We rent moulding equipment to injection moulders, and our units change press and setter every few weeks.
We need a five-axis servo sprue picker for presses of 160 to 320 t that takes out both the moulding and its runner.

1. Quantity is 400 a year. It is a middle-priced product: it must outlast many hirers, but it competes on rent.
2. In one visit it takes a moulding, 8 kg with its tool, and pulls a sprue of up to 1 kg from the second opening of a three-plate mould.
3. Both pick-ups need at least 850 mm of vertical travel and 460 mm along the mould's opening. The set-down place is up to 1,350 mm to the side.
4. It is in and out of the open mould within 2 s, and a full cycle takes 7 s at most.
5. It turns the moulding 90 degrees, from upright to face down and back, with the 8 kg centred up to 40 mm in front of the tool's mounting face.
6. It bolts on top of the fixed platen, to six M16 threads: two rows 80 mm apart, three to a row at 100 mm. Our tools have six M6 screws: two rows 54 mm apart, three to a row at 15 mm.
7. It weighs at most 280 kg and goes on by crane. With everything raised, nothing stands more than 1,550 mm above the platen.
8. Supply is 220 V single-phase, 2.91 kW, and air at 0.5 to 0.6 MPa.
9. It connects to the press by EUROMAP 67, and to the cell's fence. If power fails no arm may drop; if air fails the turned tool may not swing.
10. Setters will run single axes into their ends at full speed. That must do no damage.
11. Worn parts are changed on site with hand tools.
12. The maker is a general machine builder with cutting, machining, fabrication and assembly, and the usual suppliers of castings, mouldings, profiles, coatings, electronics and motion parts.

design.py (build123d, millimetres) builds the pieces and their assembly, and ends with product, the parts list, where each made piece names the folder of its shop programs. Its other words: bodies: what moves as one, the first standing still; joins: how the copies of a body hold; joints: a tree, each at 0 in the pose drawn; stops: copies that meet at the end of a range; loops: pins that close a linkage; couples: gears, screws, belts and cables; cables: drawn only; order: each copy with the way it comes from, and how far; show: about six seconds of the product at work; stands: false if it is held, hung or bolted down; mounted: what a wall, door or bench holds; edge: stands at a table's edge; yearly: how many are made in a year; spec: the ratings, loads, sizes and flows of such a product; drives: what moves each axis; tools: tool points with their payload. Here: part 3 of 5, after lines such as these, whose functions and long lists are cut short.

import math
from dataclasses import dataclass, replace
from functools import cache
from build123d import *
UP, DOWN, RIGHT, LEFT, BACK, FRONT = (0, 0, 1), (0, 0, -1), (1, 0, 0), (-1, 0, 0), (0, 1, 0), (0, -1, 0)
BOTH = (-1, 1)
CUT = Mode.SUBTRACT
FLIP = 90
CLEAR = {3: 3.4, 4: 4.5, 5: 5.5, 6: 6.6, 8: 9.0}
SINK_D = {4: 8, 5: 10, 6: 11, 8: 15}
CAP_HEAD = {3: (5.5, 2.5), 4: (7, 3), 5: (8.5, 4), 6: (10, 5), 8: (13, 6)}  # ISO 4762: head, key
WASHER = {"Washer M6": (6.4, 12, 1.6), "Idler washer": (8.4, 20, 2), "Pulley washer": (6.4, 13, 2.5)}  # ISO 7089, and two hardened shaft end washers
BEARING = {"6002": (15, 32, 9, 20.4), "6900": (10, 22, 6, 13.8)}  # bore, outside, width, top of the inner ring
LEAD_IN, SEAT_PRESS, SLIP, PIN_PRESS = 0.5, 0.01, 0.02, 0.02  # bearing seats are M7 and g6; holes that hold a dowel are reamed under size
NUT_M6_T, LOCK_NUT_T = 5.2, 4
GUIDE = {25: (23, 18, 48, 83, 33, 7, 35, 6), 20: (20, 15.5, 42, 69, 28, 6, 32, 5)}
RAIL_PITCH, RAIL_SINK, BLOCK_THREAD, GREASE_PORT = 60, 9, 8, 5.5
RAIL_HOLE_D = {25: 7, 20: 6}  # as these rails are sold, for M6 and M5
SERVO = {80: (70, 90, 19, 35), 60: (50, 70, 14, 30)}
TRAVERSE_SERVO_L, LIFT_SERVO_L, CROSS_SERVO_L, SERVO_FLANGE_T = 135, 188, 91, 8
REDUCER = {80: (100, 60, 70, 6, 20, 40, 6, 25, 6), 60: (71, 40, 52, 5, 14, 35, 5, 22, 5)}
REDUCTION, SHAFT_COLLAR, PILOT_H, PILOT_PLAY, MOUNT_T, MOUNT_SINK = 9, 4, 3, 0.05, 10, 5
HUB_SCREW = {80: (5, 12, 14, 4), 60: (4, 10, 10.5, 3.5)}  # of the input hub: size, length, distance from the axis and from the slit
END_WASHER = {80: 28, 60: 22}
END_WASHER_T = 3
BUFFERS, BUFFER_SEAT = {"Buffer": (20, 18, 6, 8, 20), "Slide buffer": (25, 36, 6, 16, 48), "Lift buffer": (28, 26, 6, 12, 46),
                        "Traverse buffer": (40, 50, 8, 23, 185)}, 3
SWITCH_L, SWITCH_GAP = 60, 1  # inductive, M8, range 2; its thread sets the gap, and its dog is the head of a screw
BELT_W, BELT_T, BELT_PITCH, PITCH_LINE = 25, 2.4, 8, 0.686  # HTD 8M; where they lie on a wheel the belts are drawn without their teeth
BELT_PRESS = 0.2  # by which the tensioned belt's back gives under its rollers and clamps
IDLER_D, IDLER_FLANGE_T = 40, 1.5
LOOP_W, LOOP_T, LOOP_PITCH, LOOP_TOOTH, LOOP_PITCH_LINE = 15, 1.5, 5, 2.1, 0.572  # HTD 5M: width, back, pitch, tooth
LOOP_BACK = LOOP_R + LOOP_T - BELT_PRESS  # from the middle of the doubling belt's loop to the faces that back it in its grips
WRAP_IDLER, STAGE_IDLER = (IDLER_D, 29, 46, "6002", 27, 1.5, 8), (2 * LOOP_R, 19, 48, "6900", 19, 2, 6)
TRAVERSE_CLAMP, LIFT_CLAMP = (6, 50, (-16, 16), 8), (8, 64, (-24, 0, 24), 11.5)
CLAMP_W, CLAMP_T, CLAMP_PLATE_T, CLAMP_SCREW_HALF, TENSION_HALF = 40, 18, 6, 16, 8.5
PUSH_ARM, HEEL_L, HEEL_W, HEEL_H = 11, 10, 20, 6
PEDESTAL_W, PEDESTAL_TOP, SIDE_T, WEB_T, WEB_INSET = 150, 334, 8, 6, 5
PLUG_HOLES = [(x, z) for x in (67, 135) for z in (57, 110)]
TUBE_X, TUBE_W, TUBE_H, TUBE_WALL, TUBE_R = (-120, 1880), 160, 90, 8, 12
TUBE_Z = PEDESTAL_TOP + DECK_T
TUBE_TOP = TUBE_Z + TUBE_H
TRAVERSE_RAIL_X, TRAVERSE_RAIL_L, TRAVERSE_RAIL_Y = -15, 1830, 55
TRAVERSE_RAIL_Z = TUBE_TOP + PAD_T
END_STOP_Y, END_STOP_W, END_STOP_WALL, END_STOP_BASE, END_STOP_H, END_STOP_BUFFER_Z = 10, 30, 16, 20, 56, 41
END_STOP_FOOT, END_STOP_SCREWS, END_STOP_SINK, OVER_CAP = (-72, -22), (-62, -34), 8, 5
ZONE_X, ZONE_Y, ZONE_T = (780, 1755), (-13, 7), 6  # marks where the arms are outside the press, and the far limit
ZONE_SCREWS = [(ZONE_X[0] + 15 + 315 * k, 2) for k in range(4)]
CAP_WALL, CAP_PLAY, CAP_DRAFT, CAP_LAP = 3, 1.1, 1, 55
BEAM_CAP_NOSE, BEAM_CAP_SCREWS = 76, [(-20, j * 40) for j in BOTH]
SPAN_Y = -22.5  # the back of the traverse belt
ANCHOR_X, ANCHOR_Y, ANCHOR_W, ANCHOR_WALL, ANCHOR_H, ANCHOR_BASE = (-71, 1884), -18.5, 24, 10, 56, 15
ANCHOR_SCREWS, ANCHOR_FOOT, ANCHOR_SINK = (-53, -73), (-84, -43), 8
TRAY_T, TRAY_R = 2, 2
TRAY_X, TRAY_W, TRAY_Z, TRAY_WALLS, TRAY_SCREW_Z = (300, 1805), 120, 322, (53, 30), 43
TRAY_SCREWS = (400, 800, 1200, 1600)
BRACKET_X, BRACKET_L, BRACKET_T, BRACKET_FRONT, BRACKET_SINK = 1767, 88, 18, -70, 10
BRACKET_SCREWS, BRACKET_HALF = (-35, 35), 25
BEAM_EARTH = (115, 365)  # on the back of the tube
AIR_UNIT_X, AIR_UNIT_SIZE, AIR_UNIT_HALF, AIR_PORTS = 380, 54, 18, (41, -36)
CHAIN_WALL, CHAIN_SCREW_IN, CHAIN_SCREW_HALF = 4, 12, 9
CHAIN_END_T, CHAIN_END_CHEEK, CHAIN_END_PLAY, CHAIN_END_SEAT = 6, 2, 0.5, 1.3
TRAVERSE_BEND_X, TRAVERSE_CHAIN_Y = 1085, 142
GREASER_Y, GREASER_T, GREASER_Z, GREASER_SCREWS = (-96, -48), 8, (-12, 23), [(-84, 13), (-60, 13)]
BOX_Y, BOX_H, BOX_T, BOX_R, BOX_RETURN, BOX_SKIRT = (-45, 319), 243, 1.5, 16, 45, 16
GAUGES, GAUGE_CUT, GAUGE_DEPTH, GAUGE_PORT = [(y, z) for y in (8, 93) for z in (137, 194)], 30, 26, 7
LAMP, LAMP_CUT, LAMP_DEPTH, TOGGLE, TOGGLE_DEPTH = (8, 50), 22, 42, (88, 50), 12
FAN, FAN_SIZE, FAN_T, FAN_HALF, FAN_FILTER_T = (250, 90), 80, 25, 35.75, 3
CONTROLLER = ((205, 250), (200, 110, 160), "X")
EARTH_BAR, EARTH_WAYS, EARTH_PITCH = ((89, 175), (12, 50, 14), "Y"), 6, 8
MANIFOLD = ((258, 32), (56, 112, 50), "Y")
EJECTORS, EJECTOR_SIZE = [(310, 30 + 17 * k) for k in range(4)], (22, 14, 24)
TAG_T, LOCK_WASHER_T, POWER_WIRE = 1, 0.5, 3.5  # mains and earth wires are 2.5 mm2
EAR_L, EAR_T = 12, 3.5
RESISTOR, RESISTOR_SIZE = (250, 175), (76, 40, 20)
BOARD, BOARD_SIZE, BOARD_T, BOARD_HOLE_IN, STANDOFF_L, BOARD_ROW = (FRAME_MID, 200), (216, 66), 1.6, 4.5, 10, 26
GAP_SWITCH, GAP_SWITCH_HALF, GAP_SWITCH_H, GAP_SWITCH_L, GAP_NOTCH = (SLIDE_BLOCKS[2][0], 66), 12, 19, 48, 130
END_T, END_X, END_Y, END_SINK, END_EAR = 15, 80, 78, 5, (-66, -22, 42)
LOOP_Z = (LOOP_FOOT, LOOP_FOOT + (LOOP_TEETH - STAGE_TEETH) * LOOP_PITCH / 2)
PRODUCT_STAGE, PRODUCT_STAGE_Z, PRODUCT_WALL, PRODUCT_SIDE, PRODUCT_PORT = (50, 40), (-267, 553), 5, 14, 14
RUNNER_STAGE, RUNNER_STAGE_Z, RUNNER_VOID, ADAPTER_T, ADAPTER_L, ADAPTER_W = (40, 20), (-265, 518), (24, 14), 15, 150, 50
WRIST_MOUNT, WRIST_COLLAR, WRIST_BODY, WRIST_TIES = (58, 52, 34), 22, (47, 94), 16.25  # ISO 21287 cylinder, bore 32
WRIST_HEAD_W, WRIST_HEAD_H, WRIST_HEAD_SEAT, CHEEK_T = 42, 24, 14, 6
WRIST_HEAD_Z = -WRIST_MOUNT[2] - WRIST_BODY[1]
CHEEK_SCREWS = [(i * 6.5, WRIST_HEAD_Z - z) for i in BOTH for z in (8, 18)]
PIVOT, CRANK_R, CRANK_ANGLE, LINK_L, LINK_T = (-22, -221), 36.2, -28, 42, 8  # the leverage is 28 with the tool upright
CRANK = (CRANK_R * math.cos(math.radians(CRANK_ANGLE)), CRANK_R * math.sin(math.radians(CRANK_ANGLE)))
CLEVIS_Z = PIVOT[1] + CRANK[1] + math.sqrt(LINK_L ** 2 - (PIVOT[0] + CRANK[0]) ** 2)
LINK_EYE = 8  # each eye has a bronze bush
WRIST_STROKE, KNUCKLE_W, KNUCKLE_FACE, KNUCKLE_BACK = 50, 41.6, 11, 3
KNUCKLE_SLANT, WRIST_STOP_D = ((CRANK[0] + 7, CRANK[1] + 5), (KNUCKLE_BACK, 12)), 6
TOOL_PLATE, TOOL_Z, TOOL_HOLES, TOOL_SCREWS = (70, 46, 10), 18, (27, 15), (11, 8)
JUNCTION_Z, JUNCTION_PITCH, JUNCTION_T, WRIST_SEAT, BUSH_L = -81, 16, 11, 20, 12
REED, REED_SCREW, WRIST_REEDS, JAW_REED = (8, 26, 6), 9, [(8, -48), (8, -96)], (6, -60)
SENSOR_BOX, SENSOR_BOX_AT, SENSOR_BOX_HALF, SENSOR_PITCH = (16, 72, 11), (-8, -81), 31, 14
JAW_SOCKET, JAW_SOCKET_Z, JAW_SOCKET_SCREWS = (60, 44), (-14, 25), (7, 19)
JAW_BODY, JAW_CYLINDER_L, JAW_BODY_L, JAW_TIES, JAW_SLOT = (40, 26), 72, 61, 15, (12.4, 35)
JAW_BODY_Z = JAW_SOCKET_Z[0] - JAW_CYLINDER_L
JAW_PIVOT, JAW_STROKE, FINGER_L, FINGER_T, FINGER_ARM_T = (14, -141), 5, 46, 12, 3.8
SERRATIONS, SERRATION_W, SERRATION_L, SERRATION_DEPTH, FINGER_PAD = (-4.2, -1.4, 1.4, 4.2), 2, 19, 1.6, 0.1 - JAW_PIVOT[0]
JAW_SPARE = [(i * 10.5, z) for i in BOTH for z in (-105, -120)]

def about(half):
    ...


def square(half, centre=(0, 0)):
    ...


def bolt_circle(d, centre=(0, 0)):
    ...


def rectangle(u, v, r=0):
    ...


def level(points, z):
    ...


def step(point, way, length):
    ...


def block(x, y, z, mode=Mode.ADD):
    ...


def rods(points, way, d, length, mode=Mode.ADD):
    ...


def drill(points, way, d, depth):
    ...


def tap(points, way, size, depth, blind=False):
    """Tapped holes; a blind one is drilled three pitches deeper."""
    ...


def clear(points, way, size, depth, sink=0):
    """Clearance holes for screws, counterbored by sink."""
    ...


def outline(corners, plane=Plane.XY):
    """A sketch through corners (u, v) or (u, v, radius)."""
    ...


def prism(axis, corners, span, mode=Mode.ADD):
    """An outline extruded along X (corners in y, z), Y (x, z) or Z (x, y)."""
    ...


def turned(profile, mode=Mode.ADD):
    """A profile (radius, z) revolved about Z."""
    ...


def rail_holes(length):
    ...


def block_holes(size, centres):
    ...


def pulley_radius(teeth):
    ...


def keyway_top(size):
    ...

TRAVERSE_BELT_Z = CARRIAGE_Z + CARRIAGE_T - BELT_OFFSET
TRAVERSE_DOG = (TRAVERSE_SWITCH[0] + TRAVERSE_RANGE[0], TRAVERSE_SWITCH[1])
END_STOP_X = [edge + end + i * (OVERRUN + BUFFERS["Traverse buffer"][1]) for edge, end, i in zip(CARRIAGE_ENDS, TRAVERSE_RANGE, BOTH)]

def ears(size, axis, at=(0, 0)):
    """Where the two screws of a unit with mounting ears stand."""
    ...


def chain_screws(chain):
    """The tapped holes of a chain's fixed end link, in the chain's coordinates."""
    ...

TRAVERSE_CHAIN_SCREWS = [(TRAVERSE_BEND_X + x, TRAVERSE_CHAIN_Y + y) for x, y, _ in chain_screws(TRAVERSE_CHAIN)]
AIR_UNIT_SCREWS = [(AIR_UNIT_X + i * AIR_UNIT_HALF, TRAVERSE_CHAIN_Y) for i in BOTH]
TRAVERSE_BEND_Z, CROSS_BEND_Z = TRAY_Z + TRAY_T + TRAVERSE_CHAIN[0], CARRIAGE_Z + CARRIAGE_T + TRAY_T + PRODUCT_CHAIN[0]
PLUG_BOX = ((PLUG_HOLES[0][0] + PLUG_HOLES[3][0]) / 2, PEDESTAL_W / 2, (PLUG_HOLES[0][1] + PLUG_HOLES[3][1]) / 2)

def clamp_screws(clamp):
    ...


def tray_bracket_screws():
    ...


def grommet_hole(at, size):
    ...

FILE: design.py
# ================================================================ wrist and jaw

def make_wrist_mount():
    w, d, h = WRIST_MOUNT
    with BuildPart() as mount:
        prism("Z", rectangle(about(w / 2), about(d / 2), 3), (-WRIST_COLLAR, 0))
        prism("Z", rectangle(about(WRIST_BODY[0] / 2), about(WRIST_BODY[0] / 2), 4), (-h, 0))
        clear([(0, j * PRODUCT_PORT, -h) for j in BOTH], UP, 6, h, h - WRIST_SEAT)
        tap(level(square(WRIST_TIES), -h), UP, 5, 13.5, blind=True)
    return mount.part


def make_wrist_head():
    with BuildPart() as head:
        prism("Z", rectangle(about(WRIST_HEAD_W / 2), about(WRIST_BODY[0] / 2), 1), (-WRIST_HEAD_H, 0))
        drill([(0, 0, 0)], DOWN, 24, WRIST_HEAD_H)
        clear(level(square(WRIST_TIES), 0), DOWN, 5, WRIST_HEAD_H)
        for x, y in square(WRIST_TIES + 5):  # room for the tie screws' heads
            prism("Z", rectangle((x - 10, x + 10), (y - 10, y + 10), 5), (-WRIST_HEAD_H, -WRIST_HEAD_SEAT), CUT)
        for i in BOTH:
            tap([(i * WRIST_HEAD_W / 2, y, z - WRIST_HEAD_Z) for y, z in CHEEK_SCREWS], (-i, 0, 0), 4, 7.5, blind=True)
    return head.part


def wrist_stop():
    """Where the stop pin stands: the knuckle's back lies on it with the tool upright, and its slanted face with the tool hanging down."""
    toe, root = (Vector(p).rotate(Axis.Z, FLIP) for p in KNUCKLE_SLANT)
    slope, r = (toe - root).normalized(), WRIST_STOP_D / 2
    y = KNUCKLE_BACK + r
    return PIVOT[0] + y, PIVOT[1] + root.Y + ((y - root.X) * slope.Y + r) / slope.X


def make_wrist_cheek():
    d, (y, z) = WRIST_BODY[0] / 2, PIVOT
    with BuildPart() as cheek:
        prism("X", [(-d, WRIST_HEAD_Z, 1), (-d, z + 32, 10), (y - 10, z + 17, 10), (y - 10, z - 10, 10), (4, z - 10, 10), (d, z + 5, 4), (d, WRIST_HEAD_Z, 1)], (0, CHEEK_T))
        clear([(0, *p) for p in CHEEK_SCREWS], RIGHT, 4, CHEEK_T)
        drill([(0, y, z)], RIGHT, 8 - PIN_PRESS, CHEEK_T)
        drill([(0, *wrist_stop())], RIGHT, WRIST_STOP_D - PIN_PRESS, CHEEK_T)
    return cheek.part


def tool_screws():
    return [(i * TOOL_SCREWS[0], TOOL_Z + j * TOOL_SCREWS[1]) for i in BOTH for j in BOTH]


def make_knuckle():
    """The bell crank that carries the tool plate, about its pivot."""
    w, f, (y, z), top = KNUCKLE_W / 2, -KNUCKLE_FACE, CRANK, TOOL_Z + TOOL_PLATE[1] / 2 - 3
    with BuildPart() as knuckle:
        prism("X", [(f, -9, 4), (0, -9, 10), (y - 3, z - 7, 8), (y + 7, z - 7, 6), (*KNUCKLE_SLANT[0], 8), (*KNUCKLE_SLANT[1], 8.5), (KNUCKLE_BACK, top, 3), (f, top)], about(w))
        block(about(LINK_T / 2 + 0.1), (y - 12.5, y + 10), (z - 10, 14), CUT)
        drill([(-w, 0, 0)], RIGHT, 10, KNUCKLE_W)
        drill([(-w, y, z)], RIGHT, 6 - PIN_PRESS, KNUCKLE_W)
        tap([(x, f, z) for x, z in tool_screws()], BACK, 5, 9, blind=True)
    return knuckle.part


def make_wrist_link():
    with BuildPart() as link:
        with BuildSketch():
            SlotCenterToCenter(LINK_L, 12)
        extrude(amount=LINK_T / 2, both=True)
        drill([(i * LINK_L / 2, 0, LINK_T / 2) for i in BOTH], DOWN, LINK_EYE, LINK_T)
    return link.part


def make_tool_plate():
    w, h, t = TOOL_PLATE
    with BuildPart() as plate:
        prism("Z", rectangle(about(w / 2), about(h / 2), 2), (0, t))
        clear([(x, z - TOOL_Z, t) for x, z in tool_screws()], DOWN, 5, t, END_SINK)
        tap([(i * TOOL_HOLES[0], j * TOOL_HOLES[1], t) for i in BOTH for j in (-1, 0, 1)], DOWN, 6, t)
    return plate.part


def make_jaw_socket():
    w, d = (s / 2 for s in JAW_SOCKET)
    with BuildPart() as socket:
        prism("Z", rectangle(about(w), about(d), 2), JAW_SOCKET_Z)
        prism("Z", rectangle(about(RUNNER_STAGE[0] / 2 + 0.1), about(RUNNER_STAGE[1] / 2 + 0.1), 3.3), (0, JAW_SOCKET_Z[1]), CUT)
        clear([(i * JAW_TIES, 0, 0) for i in BOTH], DOWN, 4, -JAW_SOCKET_Z[0], END_SINK)
        for i in BOTH:
            clear([(i * w, 0, z) for z in JAW_SOCKET_SCREWS], (-i, 0, 0), 5, w - RUNNER_STAGE[0] / 2)
    return socket.part

def make_jaw_body():
    w, d = (s / 2 for s in JAW_BODY)
    with BuildPart() as body:
        prism("Z", rectangle(about(w), about(d), 2), (-JAW_BODY_L, 0))
        block(about(w), about(JAW_SLOT[0] / 2), (-JAW_BODY_L, JAW_SLOT[1] - JAW_BODY_L), CUT)
        drill([(0, 0, 0)], DOWN, 13.5, JAW_BODY_L)
        tap([(i * JAW_TIES, 0, 0) for i in BOTH], DOWN, 4, 11, blind=True)
        tap([(x, -d, z - JAW_BODY_Z) for x, z in JAW_SPARE[::2]], BACK, 4, 5, blind=True)  # for a sprue cutter or a second jaw
        tap([(x, -d, z - JAW_BODY_Z) for x, z in JAW_SPARE[1::2]], BACK, 4, d - JAW_SLOT[0] / 2)
        drill([(i * JAW_PIVOT[0], d, JAW_PIVOT[1] - JAW_BODY_Z) for i in BOTH], FRONT, 5 - PIN_PRESS, 2 * d)
    return body.part


def make_finger():
    """About its pivot; the forked arm toward -x takes the piston rod's pin. It shuts with 20 N at the tip."""
    reach, t = JAW_PIVOT[0], FINGER_T / 2
    pad, tip, root = FINGER_PAD, -reach - 4.5, 2.4 - reach
    leg = [(-8, -24, 4), (pad, -31, 1), (pad, -FINGER_L), (-6, -FINGER_L, 2), (5.5, -26, 10), (5.5, 5.5, 5)]
    fork = [(tip, 5.5, 1), (tip, 2.1), (root, 2.1, 2.1), (root, -2.1, 2.1), (tip, -2.1), (tip, -5.5, 1), (-8, -5.5, 2.5)]
    with BuildPart() as finger:
        prism("Y", leg + [(-8, 5.5, 5)], about(t))
        prism("Y", leg + fork, (t - FINGER_ARM_T, t))
        drill([(pad - 0.9, t, 2.4 + 4.4 * k - FINGER_L) for k in range(3)], FRONT, 4.2, FINGER_T)  # the sprue lies in one of these flutes,
        for y in SERRATIONS:  # and the thin ribs between these slots bite across it
            block((pad, pad + SERRATION_DEPTH), (y - SERRATION_W / 2, y + SERRATION_W / 2), (-FINGER_L, SERRATION_L - FINGER_L), CUT)
        drill([(0, t, 0)], FRONT, 5.05, FINGER_T)
    return finger.part


# ================================================================ bought parts

@cache
def make_screw(size, length):
    """ISO 4762."""
    head, key = CAP_HEAD[size]
    with BuildPart() as screw:
        turned([(0, -length), (size * 0.4, -length), (size / 2, size * 0.1 - length), (size / 2, 0), (head / 2, 0), (head / 2, size * 0.9), (head / 2 - size * 0.1, size),
                (0, size)])
        with BuildSketch(Plane.XY.offset(size)):
            RegularPolygon(key / 2, 6, major_radius=False)
        extrude(amount=-0.55 * size, mode=CUT)
    return screw.part


@cache
def make_button_screw(length):
    """ISO 7380, M4."""
    with BuildPart() as screw:
        turned([(0, -length), (1.6, -length), (2, 0.4 - length), (2, 0), (3.8, 0), (3.8, 0.4), (3, 1.5), (1.6, 2.2), (0, 2.2)])
        with BuildSketch(Plane.XY.offset(2.2)):
            RegularPolygon(1.25, 6, major_radius=False)
        extrude(amount=-1.3, mode=CUT)
    return screw.part


def make_set_screw(length):
    """ISO 4026, M6."""
    with BuildPart() as screw:
        turned([(0, -length), (2.4, -length), (3, 0.6 - length), (3, 0), (0, 0)])
        with BuildSketch():
            RegularPolygon(1.5, 6, major_radius=False)
        extrude(amount=-3.5, mode=CUT)
    return screw.part


def ring(bore, outside, height):
    with BuildPart() as part:
        turned(rectangle((bore / 2, outside / 2), (0, height)))
    return part.part


def spigot(d, length):
    """A pilot or shaft that stands out under z = 0, with its lead-in."""
    turned([(0, 0), (0, -length), (d / 2 - LEAD_IN, -length), (d / 2, LEAD_IN - length), (d / 2, 0)])


def make_washer(name):
    return ring(*WASHER[name])


def make_lock_washer():
    return ring(4.3, 8, LOCK_WASHER_T)


def make_end_washer(size):
    return ring(CLEAR[REDUCER[size][8]], END_WASHER[size], END_WASHER_T)


def make_inner_ring(name):
    bore, _, width, top = BEARING[name]
    return ring(bore, top, width)


def make_outer_ring(name):
    _, outside, width, top = BEARING[name]
    return ring(top + 0.1, outside, width)


def make_bush():
    return ring(8.04, 10.02, BUSH_L)


def make_link_bush():
    return ring(6.05, LINK_EYE + 0.02, LINK_T)


def make_standoff():
    return ring(3, 4.2, STANDOFF_L)


def make_lock_nut():
    """ISO 4035, M8."""
    with BuildPart() as nut:
        with BuildSketch():
            RegularPolygon(6.5, 6, major_radius=False)
            Circle(4, mode=CUT)
        extrude(amount=LOCK_NUT_T)
    return nut.part


def make_dowel(d, length):
    """ISO 2338."""
    with BuildPart() as pin:
        rods([(0, 0, 0)], UP, d, length)
        chamfer(pin.edges().filter_by(GeomType.CIRCLE), d / 10)
    return pin.part


def make_buffer(name):
    d, length, screw, *_ = BUFFERS[name]
    hole, sink = CLEAR[screw] / 2, SINK_D[screw] / 2
    with BuildPart() as buffer:
        turned([(hole, 0), (d / 2, 0, d / 10), (d / 2, length, d / 10), (sink, length), (sink, BUFFER_SEAT), (hole, BUFFER_SEAT)])
    return buffer.part


def rail_section(size, play=0):
    w, h = GUIDE[size][0] / 2 + play, GUIDE[size][1]
    half = [(w, 0), (w, 0.25 * h), (w - 2.5, 0.38 * h), (w - 2.5, 0.55 * h), (w, 0.7 * h), (w, 0.88 * h), (w - 1.5, h + play)]
    return half + [(-y, z) for y, z in half[::-1]]


def make_rail(size, length):
    height, screw = GUIDE[size][1], GUIDE[size][7]
    with BuildPart() as rail:
        prism("X", rail_section(size), (0, length))
        holes = [(x, 0, height) for x in rail_holes(length)]
        drill(holes, DOWN, RAIL_HOLE_D[size], height)
        drill(holes, DOWN, SINK_D[screw], RAIL_SINK)
    return rail.part


def make_guide_block(size):
    """On the rail's underside: a steel body between two end caps with wipers, and a grease port."""
    _, _, w, length, top, gap, _, screw = GUIDE[size]
    with BuildPart() as part:
        prism("X", rectangle(about(w / 2), (gap, top), 1), about(length / 2 - 11))
        prism("X", rectangle(about(w / 2 - 0.7), (gap, top - 0.7), 2), about(length / 2))
        prism("X", rail_section(size, 0.04), about(length), CUT)
        tap(level(block_holes(size, [(0, 0)]), top), DOWN, screw, BLOCK_THREAD + 1)
        drill([(length / 2, 0, top - GREASE_PORT)], LEFT, 4, 3)
    return part.part


def servo_plugs(size, length):
    """The mouths of the power and encoder plugs; both look toward the flange."""
    return [(size / 2 + 6, -9, 0.6 * length - 14), (size / 2 + 6, 9, length - 24)]


def make_servo(size, length):
    """Flange on z = 0: stator, brake if it is a long one, encoder cap and two plugs."""
    pilot, circle, shaft, _ = SERVO[size]
    w, cap = size / 2, length - 0.3 * size
    with BuildPart() as servo:
        prism("Z", rectangle(about(w), about(w), 5), (0, cap))
        for z in (0.25 * cap, 0.7 * cap):
            extrude(outline(rectangle(about(w + 1), about(w + 1)), Plane.XY.offset(z)) - outline(rectangle(about(w - 0.8), about(w - 0.8), 5), Plane.XY.offset(z)), 1.5, mode=CUT)
        corner = w - 14
        prism("Z", [(i * a, j * b, 3) for i, j, a, b in ((1, -1, w - 3, corner), (1, 1, w - 3, corner), (1, 1, corner, w - 3), (-1, 1, corner, w - 3),
                                                        (-1, 1, w - 3, corner), (-1, -1, w - 3, corner), (-1, -1, corner, w - 3), (1, -1, corner, w - 3))], (cap, length))
        drill(level(bolt_circle(circle + 6), SERVO_FLANGE_T), UP, 18, length)
        for _, y, z in servo_plugs(size, length):
            prism("Y", [(w - 4, z), (w + 12, z, 2), (w + 12, z + 15, 3), (w - 4, z + 22)], (y - 8, y + 8))
        spigot(pilot, PILOT_H)
        clear(level(bolt_circle(circle), 0), UP, 5, SERVO_FLANGE_T)
        drill([(0, 0, -PILOT_H)], UP, shaft + 0.1, 0.8 * length)
        drill([(0, 0, 11.9)], UP, w + 1, 0.4 * size + 0.2)
    return servo.part


def make_rotor(size):
    _, _, shaft, reach = SERVO[size]
    with BuildPart() as rotor:
        spigot(shaft, reach)
        rods([(0, 0, 0)], UP, shaft, size)
        rods([(0, 0, 12)], UP, size / 2, 0.4 * size)
    return rotor.part


def reducer_rooms(size):
    """Where the planet carrier and the input hub lie, from the output face."""
    length = REDUCER[size][0]
    hub = length - SERVO[size][3] - 3
    return (0.2 * length, hub - 10), (hub, length - PILOT_H - 2)


def hub_screw_z(size):
    return reducer_rooms(size)[1][1] - 9


def make_reducer_case(size):
    """Output face on z = 0; the servo stands on the square adapter."""
    length, pilot, circle, screw, shaft, *_ = REDUCER[size]
    (carrier, hub), w = reducer_rooms(size), size / 2
    with BuildPart() as case:
        spigot(pilot, PILOT_H)
        rods([(0, 0, 0)], UP, size, length)
        prism("Z", rectangle(about(w), about(w), 5), (0.68 * length, length))
        drill([(0, 0, -PILOT_H)], UP, shaft + 5.1, carrier[0] + PILOT_H)
        drill([(0, 0, carrier[0] - 0.1)], UP, 0.7 * size + 1, carrier[1] - carrier[0] + 0.2)
        drill([(0, 0, carrier[1])], UP, 12.1, 10)
        drill([(0, 0, hub[0] - 0.1)], UP, 0.6 * size, length)
        drill([(0, 0, length)], DOWN, SERVO[size][0] + PILOT_PLAY, PILOT_H + 0.5)
        drill([(HUB_SCREW[size][2], 0, hub_screw_z(size))], BACK, 10, size)  # for the key that tightens the hub
        tap(level(bolt_circle(circle), 0), UP, screw, 13)
        tap(level(bolt_circle(SERVO[size][1]), length), DOWN, 5, 14)
    return case.part


def key_outline(size, tight=0):
    _, _, _, _, _, reach, key, length, _ = REDUCER[size]
    return rectangle(about((key - tight) / 2), (3 - reach, 3 - reach + length), (key - tight) / 2), (keyway_top(size) - key - 0.3, keyway_top(size) - 0.3)


def make_reducer_output(size):
    _, _, _, _, shaft, reach, _, _, screw = REDUCER[size]
    carrier, c = reducer_rooms(size)[0], LEAD_IN
    with BuildPart() as output:
        turned([(0, -reach), (shaft / 2 - c, -reach), (shaft / 2 - 0.01, c - reach), (shaft / 2 - 0.01, -SHAFT_COLLAR), (shaft / 2 + 2.5, -SHAFT_COLLAR),
                (shaft / 2 + 2.5, carrier[0]), (0.35 * size, carrier[0]), (0.35 * size, carrier[1]), (6.5, carrier[1]), (6.5, carrier[1] - 12), (0, carrier[1] - 12)])
        prism("X", *key_outline(size, PIN_PRESS), CUT)  # P9
        tap([(0, 0, -reach)], UP, screw, 14)
    return output.part


def make_key(size):
    with BuildPart() as key:
        prism("X", *key_outline(size))
    return key.part


def make_reducer_input(size):
    """The sun wheel's shaft with its slit clamping hub."""
    (carrier, hub), shaft, (screw, _, x, seat) = reducer_rooms(size), SERVO[size][2], HUB_SCREW[size]
    with BuildPart() as sun:
        rods([(0, 0, carrier[1] - 11)], UP, 12, 22)
        rods([(0, 0, hub[0])], UP, 0.5 * size, hub[1] - hub[0])
        drill([(0, 0, hub[0] + 2.5)], UP, shaft, hub[1])
        block((0, size), about(0.75), (hub[0] + 2.5, hub[1]), CUT)
        clear([(x, size / 2, hub_screw_z(size))], FRONT, screw, size / 2)
        drill([(x, seat, hub_screw_z(size))], BACK, CAP_HEAD[screw][0] + 0.3, size)
        tap([(x, 0, hub_screw_z(size))], FRONT, screw, size)
    return sun.part


def make_belt_span(span, clamp):
    """An open belt from clamp to clamp along y, with its back on x = 0."""
    length = span[1] - span[0]
    between = round((length - clamp[1]) / BELT_PITCH)
    count, pitch = between + clamp[0], (length - clamp[1]) / between
    teeth = [(-BELT_T - x, (k - (count - 1) / 2) * pitch + y) for k in range(count) for x, y in ((0, -2.6), (3.3, -1.5), (3.3, 1.5), (0, 2.6))]
    with BuildPart() as belt:
        with BuildSketch():
            Polygon((BELT_PRESS, -length / 2), (BELT_PRESS, length / 2), (-BELT_T, length / 2), *teeth[::-1], (-BELT_T, -length / 2), align=None)
        extrude(amount=BELT_W / 2, both=True)
    return belt.part


def make_belt_wrap(teeth, out, half):
    """The part of that belt which the two idlers, half to each side, lead round the pulley, out from its back."""
    r, t = pulley_radius(teeth), BELT_T
    roller, pulley = Vector(IDLER_D / 2, half), Vector(out, 0)
    between = roller - pulley
    turn = math.atan2(between.Y, between.X) - math.acos((r + t + IDLER_D / 2) / between.length)
    normal, flip = Vector(math.cos(turn), math.sin(turn)), lambda p: Vector(p.X, -p.Y)
    with BuildPart() as wrap:
        with BuildSketch(Plane.XY.offset(-BELT_W / 2)):
            with BuildLine():
                ends = []
                for s in (0, t):
                    a, b = pulley + normal * (r + s), roller - normal * (IDLER_D / 2 + t - s)
                    start, mid = roller + Vector(-1, 0) * (IDLER_D / 2 + t - s), roller + Vector(-1, -1).normalized() * (IDLER_D / 2 + t - s)
                    ThreePointArc(a, pulley + Vector(r + s, 0), flip(a))
                    for side in (lambda p: p, flip):
                        Line(side(a), side(b))
                        ThreePointArc(side(b), side(mid), side(start))
                    ends.append(start)
                Line(*ends)
                Line(*map(flip, ends))
            make_face()
        extrude(amount=BELT_W)
        block((-2 * t, 0.3), about(2 * half), about(BELT_W), CUT)
    return wrap.part


def make_doubling_belt():
    """Its back; the teeth, which lie in the grooves of the pulleys and grip plates, are not drawn"""
    with BuildPart() as belt:
        with BuildSketch():
            SlotCenterToCenter(LOOP_Z[1] - LOOP_Z[0], 2 * LOOP_BACK)
            SlotCenterToCenter(LOOP_Z[1] - LOOP_Z[0], 2 * (LOOP_BACK - LOOP_T), mode=CUT)
        extrude(amount=LOOP_W / 2, both=True)
    return belt.part


def make_chain(kind):
    """About the centre of its bend, which points along +x: the moving run lies on top, the fixed one below."""
    outer, height, width, moving, fixed, pitch = kind
    r, t = outer - height / 2, CHAIN_WALL
    bend = math.pi * r

    def on_path(s):
        angle = min(max(s - fixed, 0), bend) / r
        along = Vector(math.cos(angle), 0, math.sin(angle))
        return Plane(Vector(r * math.sin(angle), 0, -r * math.cos(angle)) + along * (min(s - fixed, 0) + max(s - fixed - bend, 0)), x_dir=along, z_dir=BACK)

    def band(inside, outside, past):
        return [(-fixed - past, -outside), (outside, -outside, outside), (outside, outside, outside), (-moving - past, outside),
                (-moving - past, inside), (inside, inside, inside), (inside, -inside, inside), (-fixed - past, -inside)]

    links = [pitch * (k + 1.1) for k in range(int((fixed + bend + moving - 2 * CHAIN_SCREW_IN) / pitch))]
    with BuildPart() as chain:
        prism("Y", band(outer - height, outer, 0), about(width / 2))
        prism("Y", band(outer - height + t, outer - t, 1), about(width / 2 - t), CUT)
        with Locations(*map(on_path, links)):
            Box(0.5 * pitch, height + 6, width - 2 * t - 2, mode=CUT)  # the gaps between the rungs
        with Locations(*[on_path(s - pitch / 2).offset(j * width / 2) for s in links for j in BOTH]):
            Cylinder(height / 5, 2, mode=CUT)  # the links' pivots
        tap(chain_screws(kind), UP, 4, t)
    return chain.part


def chain_end_screws(z):
    return [(0, j * CHAIN_SCREW_HALF, z) for j in BOTH]


def make_chain_end(kind):
    """The bracket of a chain's moving end, under the face z = 0 that carries it."""
    _, height, width, *_ = kind
    inside, depth, base = width / 2 + CHAIN_END_PLAY, CHAIN_END_T + height, CHAIN_END_T - CHAIN_END_PLAY
    with BuildPart() as bracket:
        prism("Y", [(-CHAIN_SCREW_IN, 0), (-CHAIN_SCREW_IN, -depth, 10), (CHAIN_SCREW_IN, -depth, 10), (CHAIN_SCREW_IN, 0)], about(inside + CHAIN_END_CHEEK))
        block(about(CHAIN_SCREW_IN), about(inside), (-depth, -base), CUT)
        clear(chain_end_screws(-base), UP, 4, base, base - CHAIN_END_SEAT)
    return bracket.part


def greaser_ports():
    return [(0, y, -GREASE_PORT) for y in (-TRAVERSE_RAIL_Y, GREASER_Y[0] + 5)]


def make_greaser():
    """Two grease nipples for the front guide blocks, which bear the arms' overhang; x = 0 lies on the carriage plate."""
    with BuildPart() as greaser:
        prism("X", rectangle(GREASER_Y, GREASER_Z, 2), (0, GREASER_T))
        clear([(0, *p) for p in GREASER_SCREWS], RIGHT, 4, GREASER_T)
        rods(greaser_ports(), RIGHT, 8, GREASER_T + 5)
        rods(greaser_ports(), RIGHT, 5, GREASER_T + 11)
    return greaser.part


def make_home_switch():
    with BuildPart() as switch:
        turned([(0, 0), (3.6, 0), (4, 0.4), (4, SWITCH_L - 6), (3, SWITCH_L - 6), (3, SWITCH_L), (0, SWITCH_L)])
    return switch.part


def make_gap_switch():
    with BuildPart() as switch:
        prism("Z", rectangle(about(9), about(GAP_SWITCH_L / 2), 2), (0, GAP_SWITCH_H))
        clear([(0, j * GAP_SWITCH_HALF, GAP_SWITCH_H) for j in BOTH], DOWN, 4, GAP_SWITCH_H, END_SINK)
    return switch.part


def plug_glands():
    """For the cables of mains, pendant, the pendant's stop button, press and fence."""
    return [(x, (PLUG_HOLES[3][1] - PLUG_HOLES[0][1]) / 2 + 19, z) for x, z in ((-18, 25), (0, 14), (0, 34), (18, 14), (18, 34))]


def make_plug_box():
    """Sockets for mains, pendant, press and fence on z = 0's far side; the cables leave by glands toward +y."""
    half = [(b - a) / 2 for a, b in zip(PLUG_HOLES[0], PLUG_HOLES[3])]
    with BuildPart() as box:
        prism("Z", rectangle(about(half[0] + 7), about(half[1] + 7), 5), (0, EAR_T))
        prism("Z", rectangle(about(half[0] - 6), about(half[1] + 7), 4), (0, 46))
        clear([(i * half[0], j * half[1], 0) for i in BOTH for j in BOTH], UP, 4, EAR_T)
        sockets = level(square(13), 46)
        rods(sockets, UP, 23, 10)
        drill([step(p, UP, 10) for p in sockets], DOWN, 18, 9)
        rods(plug_glands(), FRONT, 16, 12)
    return box.part


def make_air_unit():
    """Filter, regulator, gauge and low-pressure switch, hanging from z = 0."""
    with BuildPart() as unit:
        prism("Z", rectangle(about(AIR_UNIT_SIZE / 2), about(AIR_UNIT_SIZE / 2), 5), (-50, 0))
        turned([(0, -50), (21, -50), (21, -135, 12), (5, -135), (5, -150), (0, -150)])
        rods([(0, AIR_UNIT_SIZE / 2, -26)], BACK, 42, 20)
        rods([(-AIR_PORTS[0], 0, AIR_PORTS[1])], RIGHT, 18, 2 * AIR_PORTS[0])
        tap([(i * AIR_UNIT_HALF, 0, 0) for i in BOTH], DOWN, 5, 12)
    return unit.part


def unit_case(size, axis):
    """A case on z = 0 with two mounting ears."""
    w, l, h = size[0] / 2, size[1] / 2, size[2]
    prism("Z", rectangle(about(w), about(l), 2), (0, h))
    block(about(w + EAR_L if axis == "X" else min(w - 2, 12)), about(l + EAR_L if axis == "Y" else min(l - 2, 12)), (0, EAR_T))
    clear(level(ears(size, axis), 0), UP, 4, EAR_T)


def controller_socket(k, row):
    """Five drives side by side, each with a signal, a motor and an encoder socket, and a sixth column for resistor, mains and bus."""
    return (-80 + 32 * k, -CONTROLLER[1][1] / 2 - 8, 124 + 14 * row)


def make_controller():
    _, l, h = CONTROLLER[1]
    with BuildPart() as unit:
        unit_case(*CONTROLLER[1:])
        for k in range(16):  # heat sink
            block((-94 + 12 * k, -86 + 12 * k), (l / 2 - 28, l / 2), (10, h), CUT)
        with Locations(*[step(controller_socket(k, row), BACK, 4) for k in range(6) for row in range(3)]):
            Box(24, 8, 10)
    return unit.part


def terminals(unit, end):
    """The three screw terminals at one end of a unit's top."""
    _, size, axis = unit
    length, width = size[:2] if axis == "X" else size[1::-1]
    spots = [(end * (length / 2 - 7), k * (width - 6) / 3) for k in (-1, 0, 1)]
    return level(spots if axis == "X" else [p[::-1] for p in spots], size[2])


def make_terminal_unit(unit):
    with BuildPart() as part:
        unit_case(*unit[1:])
        drill(terminals(unit, -1) + terminals(unit, 1), DOWN, 4.6, 1.5)
    return part.part


def earth_ways():
    return [(0, (k - (EARTH_WAYS - 1) / 2) * EARTH_PITCH, EARTH_BAR[1][2]) for k in range(EARTH_WAYS)]


def make_earth_bar():
    """A terminal for each earth wire; it is screwed to the bare chassis."""
    with BuildPart() as bar:
        unit_case(*EARTH_BAR[1:])
        drill(earth_ways(), DOWN, 4.6, 1.5)
    return bar.part


def valve_port(k, port=0):
    """Ports 0 and 1 of valve k; port 2 of the last one is the inlet."""
    return (-14 + 14 * port, 13 * (k - 3.5), MANIFOLD[1][2] + 8)


def make_manifold():
    w, _, h = MANIFOLD[1]
    with BuildPart() as unit:
        unit_case(*MANIFOLD[1:])
        with Locations(*[(0, 13 * (k - 4), h) for k in range(9)]):
            Box(w, 1, 50, mode=CUT)  # eight valves side by side
        rods([valve_port(k, port) for k in range(8) for port in (0, 1)] + [valve_port(7, 2)], DOWN, 10, 8)
    return unit.part


def ejector_ports():
    """Air, vacuum, and the tap for the vacuum switch."""
    return [(7.2 * k, 0, EJECTOR_SIZE[2] + 5) for k in (-1, 0, 1)]


def make_ejector():
    with BuildPart() as unit:
        unit_case(EJECTOR_SIZE, "X")
        rods(ejector_ports(), DOWN, 7, 5)
    return unit.part


def make_resistor():
    with BuildPart() as unit:
        unit_case(RESISTOR_SIZE, "X")
        with Locations(*[(0, 7 * k, RESISTOR_SIZE[2]) for k in range(-2, 3)]):
            Box(RESISTOR_SIZE[0], 3, 5, mode=CUT)
    return unit.part


def make_fan():
    with BuildPart() as fan:
        prism("Z", rectangle(about(FAN_SIZE / 2), about(FAN_SIZE / 2), 4), (0, FAN_T))
        drill([(0, 0, 0)], UP, FAN_SIZE - 4, FAN_T)
        rods([(0, 0, 0)], UP, 32, FAN_T - 2)
        with Locations((0, 0, FAN_T / 2)):
            with PolarLocations(27, 7):
                Box(25, 1.5, 20, rotation=(35, 0, 0))
        tap(level(square(FAN_HALF), 0), UP, 4, FAN_T)
    return fan.part


def make_fan_filter():
    with BuildPart() as guard:
        prism("Z", rectangle(about(FAN_SIZE / 2 + 2), about(FAN_SIZE / 2 + 2), 4), (0, FAN_FILTER_T))
        rods([(0, 0, 0)], UP, FAN_SIZE, FAN_FILTER_T + 5)
        clear(level(square(FAN_HALF), 0), UP, 4, FAN_FILTER_T)
        with BuildSketch(Plane.XY.offset(FAN_FILTER_T + 3)):
            with PolarLocations(22, 12):
                SlotOverall(28, 4)
        extrude(amount=2, mode=CUT)  # the grille over the mat
    return guard.part


def make_vacuum_switch():
    """Panel face on z = 0; the clip behind the panel holds it."""
    with BuildPart() as switch:
        extrude(outline(rectangle(about(17.5), about(17.5), 4)), 6, taper=18)
        prism("Z", rectangle(about(11), about(11), 1.5), (5.2, 6), CUT)
        block(about(GAUGE_CUT / 2 - 0.1), about(GAUGE_CUT / 2 - 0.1), (-GAUGE_DEPTH, 0))
        prism("Y", [(i * x, z) for i, points in ((1, ((14, -BOX_T), (15.6, -BOX_T), (14, -10))), (-1, ((14, -10), (15.6, -BOX_T), (14, -BOX_T)))) for x, z in points], about(6))
        rods([(0, 0, -GAUGE_DEPTH)], DOWN, 10, GAUGE_PORT)
    return switch.part


def make_lamp():
    with BuildPart() as lamp:
        turned([(0, -LAMP_DEPTH), (10, -LAMP_DEPTH), (10, -14), (LAMP_CUT / 2, -14), (LAMP_CUT / 2, 0), (15, 0), (15, 12, 6), (0, 12)])
    return lamp.part


def make_nut(thread, flats, height):
    with BuildPart() as nut:
        with BuildSketch():
            RegularPolygon(flats / 2, 6, major_radius=False)
            Circle(thread / 2, mode=CUT)
        extrude(amount=height)
    return nut.part


def make_toggle():
    with BuildPart() as switch:
        block(about(6.5), about(4), (-BOX_T - TOGGLE_DEPTH, -BOX_T))
        turned([(0, -BOX_T), (3, -BOX_T), (3, 4), (1.4, 4), (1.6, 11, 1.2), (0, 11)])
    return switch.part


def make_earth_tag():
    with BuildPart() as tag:
        prism("Z", rectangle((-5, 14), about(5), 4), (0, TAG_T))
        drill([(0, 0, 0)], UP, CLEAR[4], TAG_T)
    return tag.part


def make_grommet(size, t, holes):
    """In a sheet that lies between z = -t and 0. It is closed but for a tight hole round each cable."""
    w, h = (s / 2 for s in size)
    with BuildPart() as grommet:
        prism("Z", rectangle(about(w + 2), about(h + 2), 10), (-t - 2, 2))
        prism("Z", rectangle(about(w + 3), about(h + 3)), (-t, 0), CUT)
        prism("Z", grommet_hole((0, 0), size), (-t, 0))
        for x, y, d in holes:
            drill([(x, y, 2)], DOWN, d, t + 4)
    return grommet.part


def wrist_ports():
    """The push-in elbows of the wrist's cylinder; they look inward."""
    return [(WRIST_BODY[0] / 2 + 6, 12, z) for z in (-WRIST_MOUNT[2] - 10, WRIST_HEAD_Z + 10)]


def wrist_sensor_holes():
    w, (x, z) = WRIST_BODY[0] / 2, SENSOR_BOX_AT
    return [(u, w, v + REED_SCREW) for u, v in WRIST_REEDS] + [(x, w, z + i * SENSOR_BOX_HALF) for i in BOTH]


def make_reed():
    w, l, h = REED
    with BuildPart() as switch:
        prism("Z", rectangle(about(w / 2), about(l / 2), 1), (0, h))
        clear([(0, REED_SCREW, 0)], UP, 3, h)
    return switch.part


def sensor_sockets():
    """The outer two take the wrist's switches, the inner two a tool's."""
    return [(0, (k - 1.5) * SENSOR_PITCH, SENSOR_BOX[2] + 5) for k in range(4)]


def make_sensor_box():
    w, l, h = SENSOR_BOX
    with BuildPart() as box:
        prism("Z", rectangle(about(w / 2), about(l / 2), 2), (0, h))
        rods(sensor_sockets(), DOWN, 9, 5)
        clear([(0, j * SENSOR_BOX_HALF, 0) for j in BOTH], UP, 3, h)
    return box.part


def make_wrist_cylinder():
    w, top = WRIST_BODY[0] / 2, -WRIST_MOUNT[2]
    with BuildPart() as barrel:
        prism("Z", rectangle(about(w), about(w), 4), (WRIST_HEAD_Z, top))
        for x, y, z in wrist_ports():
            rods([(w, 0, z)], RIGHT, 9, 6)
            rods([(x, y, z)], FRONT, 11, y + 6)
        clear(level(square(WRIST_TIES), top), DOWN, 5, WRIST_BODY[1])
        drill([(0, 0, WRIST_HEAD_Z + 25)], UP, 32.05, WRIST_STROKE + 14.1)
        drill([(0, 0, WRIST_HEAD_Z)], UP, 12.05, 25)
        tap([(w, 0, JUNCTION_Z + i * JUNCTION_PITCH / 2) for i in BOTH], LEFT, 3, 6.5)
        tap(wrist_sensor_holes(), FRONT, 3, 6.5)
    return barrel.part


def make_wrist_piston():
    """Piston, rod and clevis, fully out."""
    piston = WRIST_HEAD_Z + 25.05
    with BuildPart() as rod:
        rods([(0, 0, piston)], UP, 32, 14)
        rods([(0, 0, piston)], DOWN, 12, piston - CLEVIS_Z - 12)
        prism("X", [(-7, CLEVIS_Z + 16), (-7, CLEVIS_Z - 7, 7), (7, CLEVIS_Z - 7, 7), (7, CLEVIS_Z + 16)], about(8))
        block(about(LINK_T / 2 + 0.1), about(8), (CLEVIS_Z - 8, CLEVIS_Z + 8), CUT)
        drill([(-8, 0, CLEVIS_Z)], RIGHT, 6 - PIN_PRESS, 16)
    return rod.part


def junction_ports():
    return [(5.6, 12, k * JUNCTION_PITCH) for k in (-1, 0, 1)]


def make_junction():
    """Three push-in couplings for the tool's lines; x = 0 lies on the cylinder."""
    with BuildPart() as junction:
        prism("X", rectangle(about(8), about(1.5 * JUNCTION_PITCH), 2), (0, JUNCTION_T))
        rods(junction_ports(), FRONT, 10, 24)
        clear([(JUNCTION_T, 0, i * JUNCTION_PITCH / 2) for i in BOTH], LEFT, 3, JUNCTION_T)
    return junction.part


def jaw_ports():
    return [(JAW_BODY[0] / 2 + 6, -10, z) for z in (JAW_BODY_Z + 36, JAW_BODY_Z + 9)]


def jaw_reed_hole():
    return (-JAW_BODY[0] / 2, JAW_REED[0], JAW_REED[1] + REED_SCREW)


def make_jaw_cylinder():
    w, d = (s / 2 for s in JAW_BODY)
    with BuildPart() as barrel:
        prism("Z", rectangle(about(w), about(d), 2), (JAW_BODY_Z, JAW_SOCKET_Z[0]))
        for x, y, z in jaw_ports():
            rods([(w, 0, z)], RIGHT, 8, 6)
            rods([(x, y, z)], BACK, 10, 5 - y)
        clear([(i * JAW_TIES, 0, JAW_BODY_Z) for i in BOTH], UP, 4, JAW_CYLINDER_L)
        drill([(0, 0, JAW_BODY_Z + 15)], UP, 20.05, JAW_STROKE + 10.5)
        drill([(0, 0, JAW_BODY_Z)], UP, 8.05, 15)
        tap([jaw_reed_hole()], RIGHT, 3, 6.5)
    return barrel.part


def make_jaw_piston():
    """Piston and rod with a flat eye, drawn back."""
    piston, z = JAW_BODY_Z + 20, JAW_PIVOT[1]
    with BuildPart() as rod:
        rods([(0, 0, piston)], UP, 20, 10)
        rods([(0, 0, piston)], DOWN, 8, piston - z - 12)
        prism("Y", [(-3.4, z + 13), (-4, z - 4, 3.5), (4, z - 4, 3.5), (3.4, z + 13)], about(2))
        drill([(0, -2, z)], BACK, 4 - PIN_PRESS, 4)
    return rod.part


# ================================================================ fitting

PLACES, BODIES, JOINS, ORDER, JOINTS, LOOPS, STOPS, COUPLES, DRIVES, TOOLS, CABLES = {}, {"frame": []}, [], [], [], [], [], [], [], [], []
ORIGIN = (0, 0, 0)


def rounded(vector):
    return [round(c, 4) for c in vector]


@dataclass
class Bench:
    """A frame to place copies in, the body they move with, and the steps that put them there. With hand -1 it is mirrored in y."""
    body: str
    steps: list
    plane: Plane
    hand: int = 1

    def point(self, p):
        x, y, z = p
        return self.plane.from_local_coords((x, self.hand * y, z))

    def way(self, v):
        return self.point(v) - self.plane.origin

    def at(self, origin, z=UP, x=None, hand=1):
        x = x or (UP if abs(Vector(z).X) > 0.9 else RIGHT)
        return replace(self, plane=Plane(self.point(origin), self.way(x), self.way(z)), hand=hand)

    def turned(self, radians):
        return self.at(ORIGIN, UP, (math.cos(radians), math.sin(radians), 0))

    def on(self, body):
        return replace(self, body=body)

    def aside(self):
        """The same frame, for a group that is built beforehand."""
        return replace(self, steps=[])

    def place(self, name, origin=ORIGIN, z=UP, x=None):
        PLACES.setdefault(name, []).append(self.at(origin, z, x).plane.location)
        copy = f"{name}-{len(PLACES[name])}"
        BODIES.setdefault(self.body, []).append(copy)
        return copy

    def bring(self, copies, come=UP, travel=100):
        self.steps.append({"put": copies, "from": rounded(self.way(come)), "travel": travel})

    def put(self, name, origin=ORIGIN, z=UP, x=None, come=None, travel=100):
        copy = self.place(name, origin, z, x)
        self.bring([copy], come or z, travel)
        return copy

    def put_all(self, name, origins, z=UP, x=None, come=None, travel=100):
        copies = [self.place(name, origin, z, x) for origin in origins]
        self.bring(copies, come or z, travel)
        return copies

    def thread(self, name, origin=ORIGIN, z=UP, x=None):
        """Belts and cable chains are fed in along their way."""
        copy = self.place(name, origin, z, x)
        self.steps.append({"put": [copy], "in_place": "threaded"})
        return copy

    def screws(self, size, length, seats, z=UP, deep=0):
        """All screws but those of the earth studs and the covers go in with medium thread lock."""
        return self.put_all(f"Screw M{size}x{length}", seats, z, travel=length + 2 + deep)

    def buttons(self, length, seats, z=UP):
        return self.put_all(f"Button screw M4x{length}", seats, z, travel=length + 2)

    def fit(self, group, name, come=UP, travel=100):
        ORDER.append({"group": name, "steps": group.steps})
        self.bring([f"@{name}"], come, travel)

    def joint(self, kind, name, origin, axis, limits=None):
        """A joint from this body to a new one of the joint's name, whose bench it gives."""
        JOINTS.append({"name": name, "type": kind, "on": self.body, "moves": name, "at": rounded(self.point(origin)), "axis": rounded(self.way(axis))})
        if limits:
            JOINTS[-1]["range"] = list(limits)
        return self.on(name)


def join(kind, first, *others):
    JOINS.extend([first, other, kind] for other in others)


def fit_rail(bench, name, size, length):
    """A rail with a shoulder is pushed against it and drawn tight. Its partner is screwed down lightly, and drawn tight hole by hole as the carriage is run along."""
    bench.put(name)
    bench.screws(GUIDE[size][7], 20 if size == 25 else 16, [(x, 0, GUIDE[size][1] - RAIL_SINK) for x in rail_holes(length)])


def fit_buffers(bench, name, seats, z=UP):
    screw = BUFFERS[name][2]
    bench.put_all(name, seats, z, travel=30)
    bench.screws(screw, 2 * screw, [step(p, z, BUFFER_SEAT) for p in seats], z, BUFFERS[name][1])


def fit_switch(bench, nut):
    """A home switch from its tip at the origin, locked by a nut so far up."""
    bench.put("Home switch", travel=SWITCH_L)
    bench.put("Lock nut", (0, 0, nut), come=UP if nut > SWITCH_L / 2 else DOWN, travel=32)
    return bench.at((0, 0, SWITCH_L))


def fit_belt_clamp(bench, name, clamp, tensions):
    """The belt's back lies on z = 0, and the anchor's wall begins at x = 0."""
    _, length, _, gap = clamp
    halves = bench.at((-length / 2 - gap * tensions, 0, 0))
    halves.put(f"{name} block", (0, 0, -BELT_T), come=DOWN, travel=20)
    halves.put(f"{name} plate", travel=8)
    halves.screws(4, 16, level(clamp_screws(clamp), CLAMP_PLATE_T))


def anchor_belt_clamp(bench, clamp, wall, tensions):
    """One clamp is drawn solid to its wall; the other tensions the belt.
    Of its two lock nuts one bears on the wall and one on the block, so that a spanner reaches each.
    The push screw goes in last: it is turned until the block stands square to the wall, and locked."""
    screws = [(0, j * TENSION_HALF, -BELT_T - CLAMP_T / 2) for j in BOTH]
    if tensions:
        bench.put_all("Lock nut", [screws[0], step(screws[1], LEFT, clamp[3] - LOCK_NUT_T)], LEFT, come=DOWN, travel=20)
    bench.screws(8, wall + (25 if tensions else 15), [step(p, RIGHT, wall) for p in screws], RIGHT)
    if tensions:
        z, length = screws[0][2] - PUSH_ARM, wall + 20
        bench.put(f"Set screw M6x{length}", (length - clamp[3], 0, z), RIGHT, travel=length)
        bench.put("Nut M6", (wall, 0, z), RIGHT, travel=20)

def fit_chain_end(bench, name, spacer=0):
    """A chain's end bracket under the face z = 0."""
    if spacer:
        bench.put("Chain spacer", (0, 0, -spacer), come=DOWN, travel=20)
    bench.put(name, (0, 0, -spacer), come=DOWN, travel=20)
    bench.screws(4, 12 if spacer else 6, chain_end_screws(-spacer - CHAIN_END_SEAT), DOWN, 40)


def fit_idler(bench, kind, name):
    """An idler and its washer on the face z = 0. Each bearing is pressed in by its outer ring, and the sleeve slides through them.
    It gives the roller, and a bench on the washer."""
    *_, bearing, over, collar, _ = kind
    family, roller_name, washer = ("Wrap", "Wrap idler", "Idler washer") if kind == WRAP_IDLER else ("Stage", "Stage pulley", "Pulley washer")
    width, group = BEARING[bearing][2], bench.aside()
    turning = group.joint("hinge", name, ORIGIN, UP)
    roller = turning.put(roller_name)
    for z, come in ((collar, DOWN), (collar + over - width, UP)):
        if come == UP:
            group.put(f"{family} spacer", (0, 0, collar + width), travel=30)
        rings = [turning.place(f"Outer ring {bearing}", (0, 0, z)), group.place(f"Inner ring {bearing}", (0, 0, z))]
        group.bring(rings, come, 20)
        join("press", roller, rings[0])
    group.put(f"{family} sleeve", come=DOWN, travel=35)
    bench.fit(group, name, UP, 15)
    bench.put(washer, (0, 0, collar + over), travel=10)
    return roller, bench.at((0, 0, collar + over + WASHER[washer][2]))


def fit_wrap_idler(bench, name):
    roller, washer = fit_idler(bench, WRAP_IDLER, name)
    washer.screws(WRAP_IDLER[6], 40, [ORIGIN])
    return roller


def fit_reducer(bench, size, name, turn=0):
    """A reducer on the face z = 0; its output is the body of that name."""
    _, _, circle, screw, *_ = REDUCER[size]
    output, rotor = bench.joint("hinge", name, ORIGIN, UP), bench.joint("hinge", f"{name} rotor", ORIGIN, UP)
    group = bench.aside()
    turning = group.turned(turn).on(output.body)
    shaft, hub = turning.place(f"Reducer output {size}"), group.on(rotor.body).place(f"Reducer input {size}")
    group.bring([group.place(f"Reducer case {size}"), shaft, hub])
    join("press", shaft, turning.put(f"Key {size}", come=RIGHT, travel=10))
    bench.fit(group, f"{name} reducer", UP, 100)
    bench.screws(screw, 16, level(bolt_circle(circle), MOUNT_SINK - MOUNT_T), DOWN)
    COUPLES.append({"follows": rotor.body, "drive": name, "ratio": REDUCTION, "between": [hub, shaft], "unit": True})
    return hub


def fit_wheel(bench, size, wheel):
    """A keyed pulley or pinion on a reducer's shaft, held by a washer and a screw."""
    end = -REDUCER[size][5] - (1 if size == 80 else 2) - END_WASHER_T
    copy = bench.put(wheel, come=DOWN, travel=45)
    bench.put(f"End washer {size}", (0, 0, end), come=DOWN, travel=10)
    bench.screws(REDUCER[size][8], 16, [(0, 0, end)], DOWN)
    return copy


def fit_servo(bench, size, length, motor, name, hub, drive, plugs=RIGHT):
    """A servo on the reducer of that name; it gives the mouths of its plugs."""
    flange, (screw, screw_length, x, seat) = bench.at((0, 0, REDUCER[size][0]), UP, plugs), HUB_SCREW[size]
    parts = [flange.place(motor), flange.on(f"{name} rotor").place(f"{motor} rotor")]
    flange.bring(parts, UP, 60)
    flange.screws(5, 20, level(bolt_circle(SERVO[size][1]), SERVO_FLANGE_T), deep=length)
    bench.on(f"{name} rotor").screws(screw, screw_length, [(x, seat, hub_screw_z(size))], BACK, size / 2)
    join("clamp", hub, parts[1])
    DRIVES.append({**drive, "by": parts})
    return [flange.point(p) for p in servo_plugs(size, length)]


def fit_earth(bench, length):
    """An earth stud for one wire, on a spot that is masked from the coat: toothed washer, tag and screw."""
    bench.put("Lock washer")
    bench.put("Earth tag", (0, 0, LOCK_WASHER_T))
    bench.screws(4, length, [(0, 0, TAG_T + LOCK_WASHER_T)])


def rolls_on(wheel_joint, wheel, joint, belt):
    """A wheel that turns with an open belt."""
    COUPLES.append({"follows": wheel_joint, "drive": joint, "between": [wheel, belt], "friction": True})


def fit_beam(base):
    """The weldment of pedestal and traverse beam, and its rails."""
    foot = base.put("Foot")
    sides = [base.put("Pedestal side", (0, PEDESTAL_W / 2 - SIDE_T, 0), travel=340)]
    webs = [base.put(name, come=FRONT, travel=170) for name in ("Front web", "Rear web")]
    sides.append(base.put("Pedestal side", (0, -PEDESTAL_W / 2, 0), come=FRONT))
    deck, tube = base.put("Deck", (0, 0, PEDESTAL_TOP)), base.put("Traverse tube", (0, 0, TUBE_Z))
    join("weld", foot, *sides, *webs)
    for side in sides:
        join("weld", side, *webs, deck)
    join("weld", tube, deck, *(base.put(name, (0, j * TRAVERSE_RAIL_Y, TUBE_TOP)) for name, j in zip(("Datum pad", "Rail pad"), BOTH)))
    for j in BOTH:
        fit_rail(base.at((TRAVERSE_RAIL_X, j * TRAVERSE_RAIL_Y, TRAVERSE_RAIL_Z)), "Traverse rail", 25, TRAVERSE_RAIL_L)
    base.screws(6, 8, [(*TRAVERSE_DOG, TUBE_TOP)])
    base.put("Zone strip", (0, 0, TUBE_TOP))
    base.buttons(12, level(ZONE_SCREWS, TUBE_TOP + ZONE_T))
    fit_anchor(base, 0)
    fit_traverse_stop(base, 0)


def fit_anchor(base, end):
    anchor = base.at((ANCHOR_X[end], ANCHOR_Y, TUBE_TOP), UP, (LEFT, RIGHT)[end])
    anchor.put("Belt anchor")
    anchor.screws(8, 16, [(x, 0, ANCHOR_BASE - ANCHOR_SINK) for x in ANCHOR_SCREWS])


def belt_end(base, end):
    return base.at((ANCHOR_X[end], SPAN_Y, TRAVERSE_BELT_Z), BACK, (LEFT, RIGHT)[end])


def fit_traverse_stop(base, end):
    stop = base.at((END_STOP_X[end], END_STOP_Y, TUBE_TOP), UP, (LEFT, RIGHT)[end])
    stop.put("Traverse stop")
    stop.screws(8, 20, [(x, 0, END_STOP_BASE - END_STOP_SINK) for x in END_STOP_SCREWS])
    fit_buffers(stop, "Traverse buffer", [(0, 0, END_STOP_BUFFER_Z)], LEFT)


def cap_seat(height, x):
    """The drafted underside of a cap, at its screws."""
    return -(height / 2 + CAP_PLAY + CAP_WALL - (CAP_LAP + x - 4) * math.tan(math.radians(CAP_DRAFT)))


def fit_beam_ends(base):
    """What goes on the beam once the carriage is on its rails."""
    fit_anchor(base, 1)
    for x, way in zip(TUBE_X, (LEFT, RIGHT)):
        cap = base.at((x, 0, TUBE_Z + TUBE_H / 2), UP, way)
        cap.put("Beam cap", come=RIGHT)
        cap.buttons(10, [(x, y, cap_seat(TUBE_H, x)) for x, y in BEAM_CAP_SCREWS], DOWN)
    fit_belt_clamp(belt_end(base, 1), "Belt", TRAVERSE_CLAMP, True)
    for end in (0, 1):
        anchor_belt_clamp(belt_end(base, end), TRAVERSE_CLAMP, ANCHOR_WALL, end)
    fit_traverse_stop(base, 1)
    wall = TUBE_W / 2 + TRAY_T
    base.put("Tray bracket", (BRACKET_X, 0, TUBE_Z), come=DOWN)
    base.screws(8, 16, [(BRACKET_X, y, TUBE_Z - BRACKET_T + BRACKET_SINK) for y in BRACKET_SCREWS], DOWN)
    base.put("Traverse tray", (0, TUBE_W / 2, TRAY_Z), come=BACK, travel=300)
    base.screws(5, 8, [(x, wall, TRAY_Z + TRAY_SCREW_Z) for x in TRAY_SCREWS], BACK)
    base.screws(5, 12, [(x, wall, z) for x, z in tray_bracket_screws()], BACK)
    base.put("Air unit", (AIR_UNIT_X, TRAVERSE_CHAIN_Y, TRAY_Z), come=DOWN)
    base.screws(5, 12, level(AIR_UNIT_SCREWS, TRAY_Z + TRAY_T))
    base.thread("Traverse chain", (TRAVERSE_BEND_X, TRAVERSE_CHAIN_Y, TRAVERSE_BEND_Z))
    base.screws(4, 6, level(TRAVERSE_CHAIN_SCREWS, TRAY_Z), DOWN)
    base.put("Plug box", PLUG_BOX, BACK, LEFT)
    base.screws(4, 8, [(x, PEDESTAL_W / 2 + EAR_T, z) for x, z in PLUG_HOLES], BACK)
    fit_earth(base.at((BEAM_EARTH[0], TUBE_W / 2, BEAM_EARTH[1]), BACK, DOWN), 8)
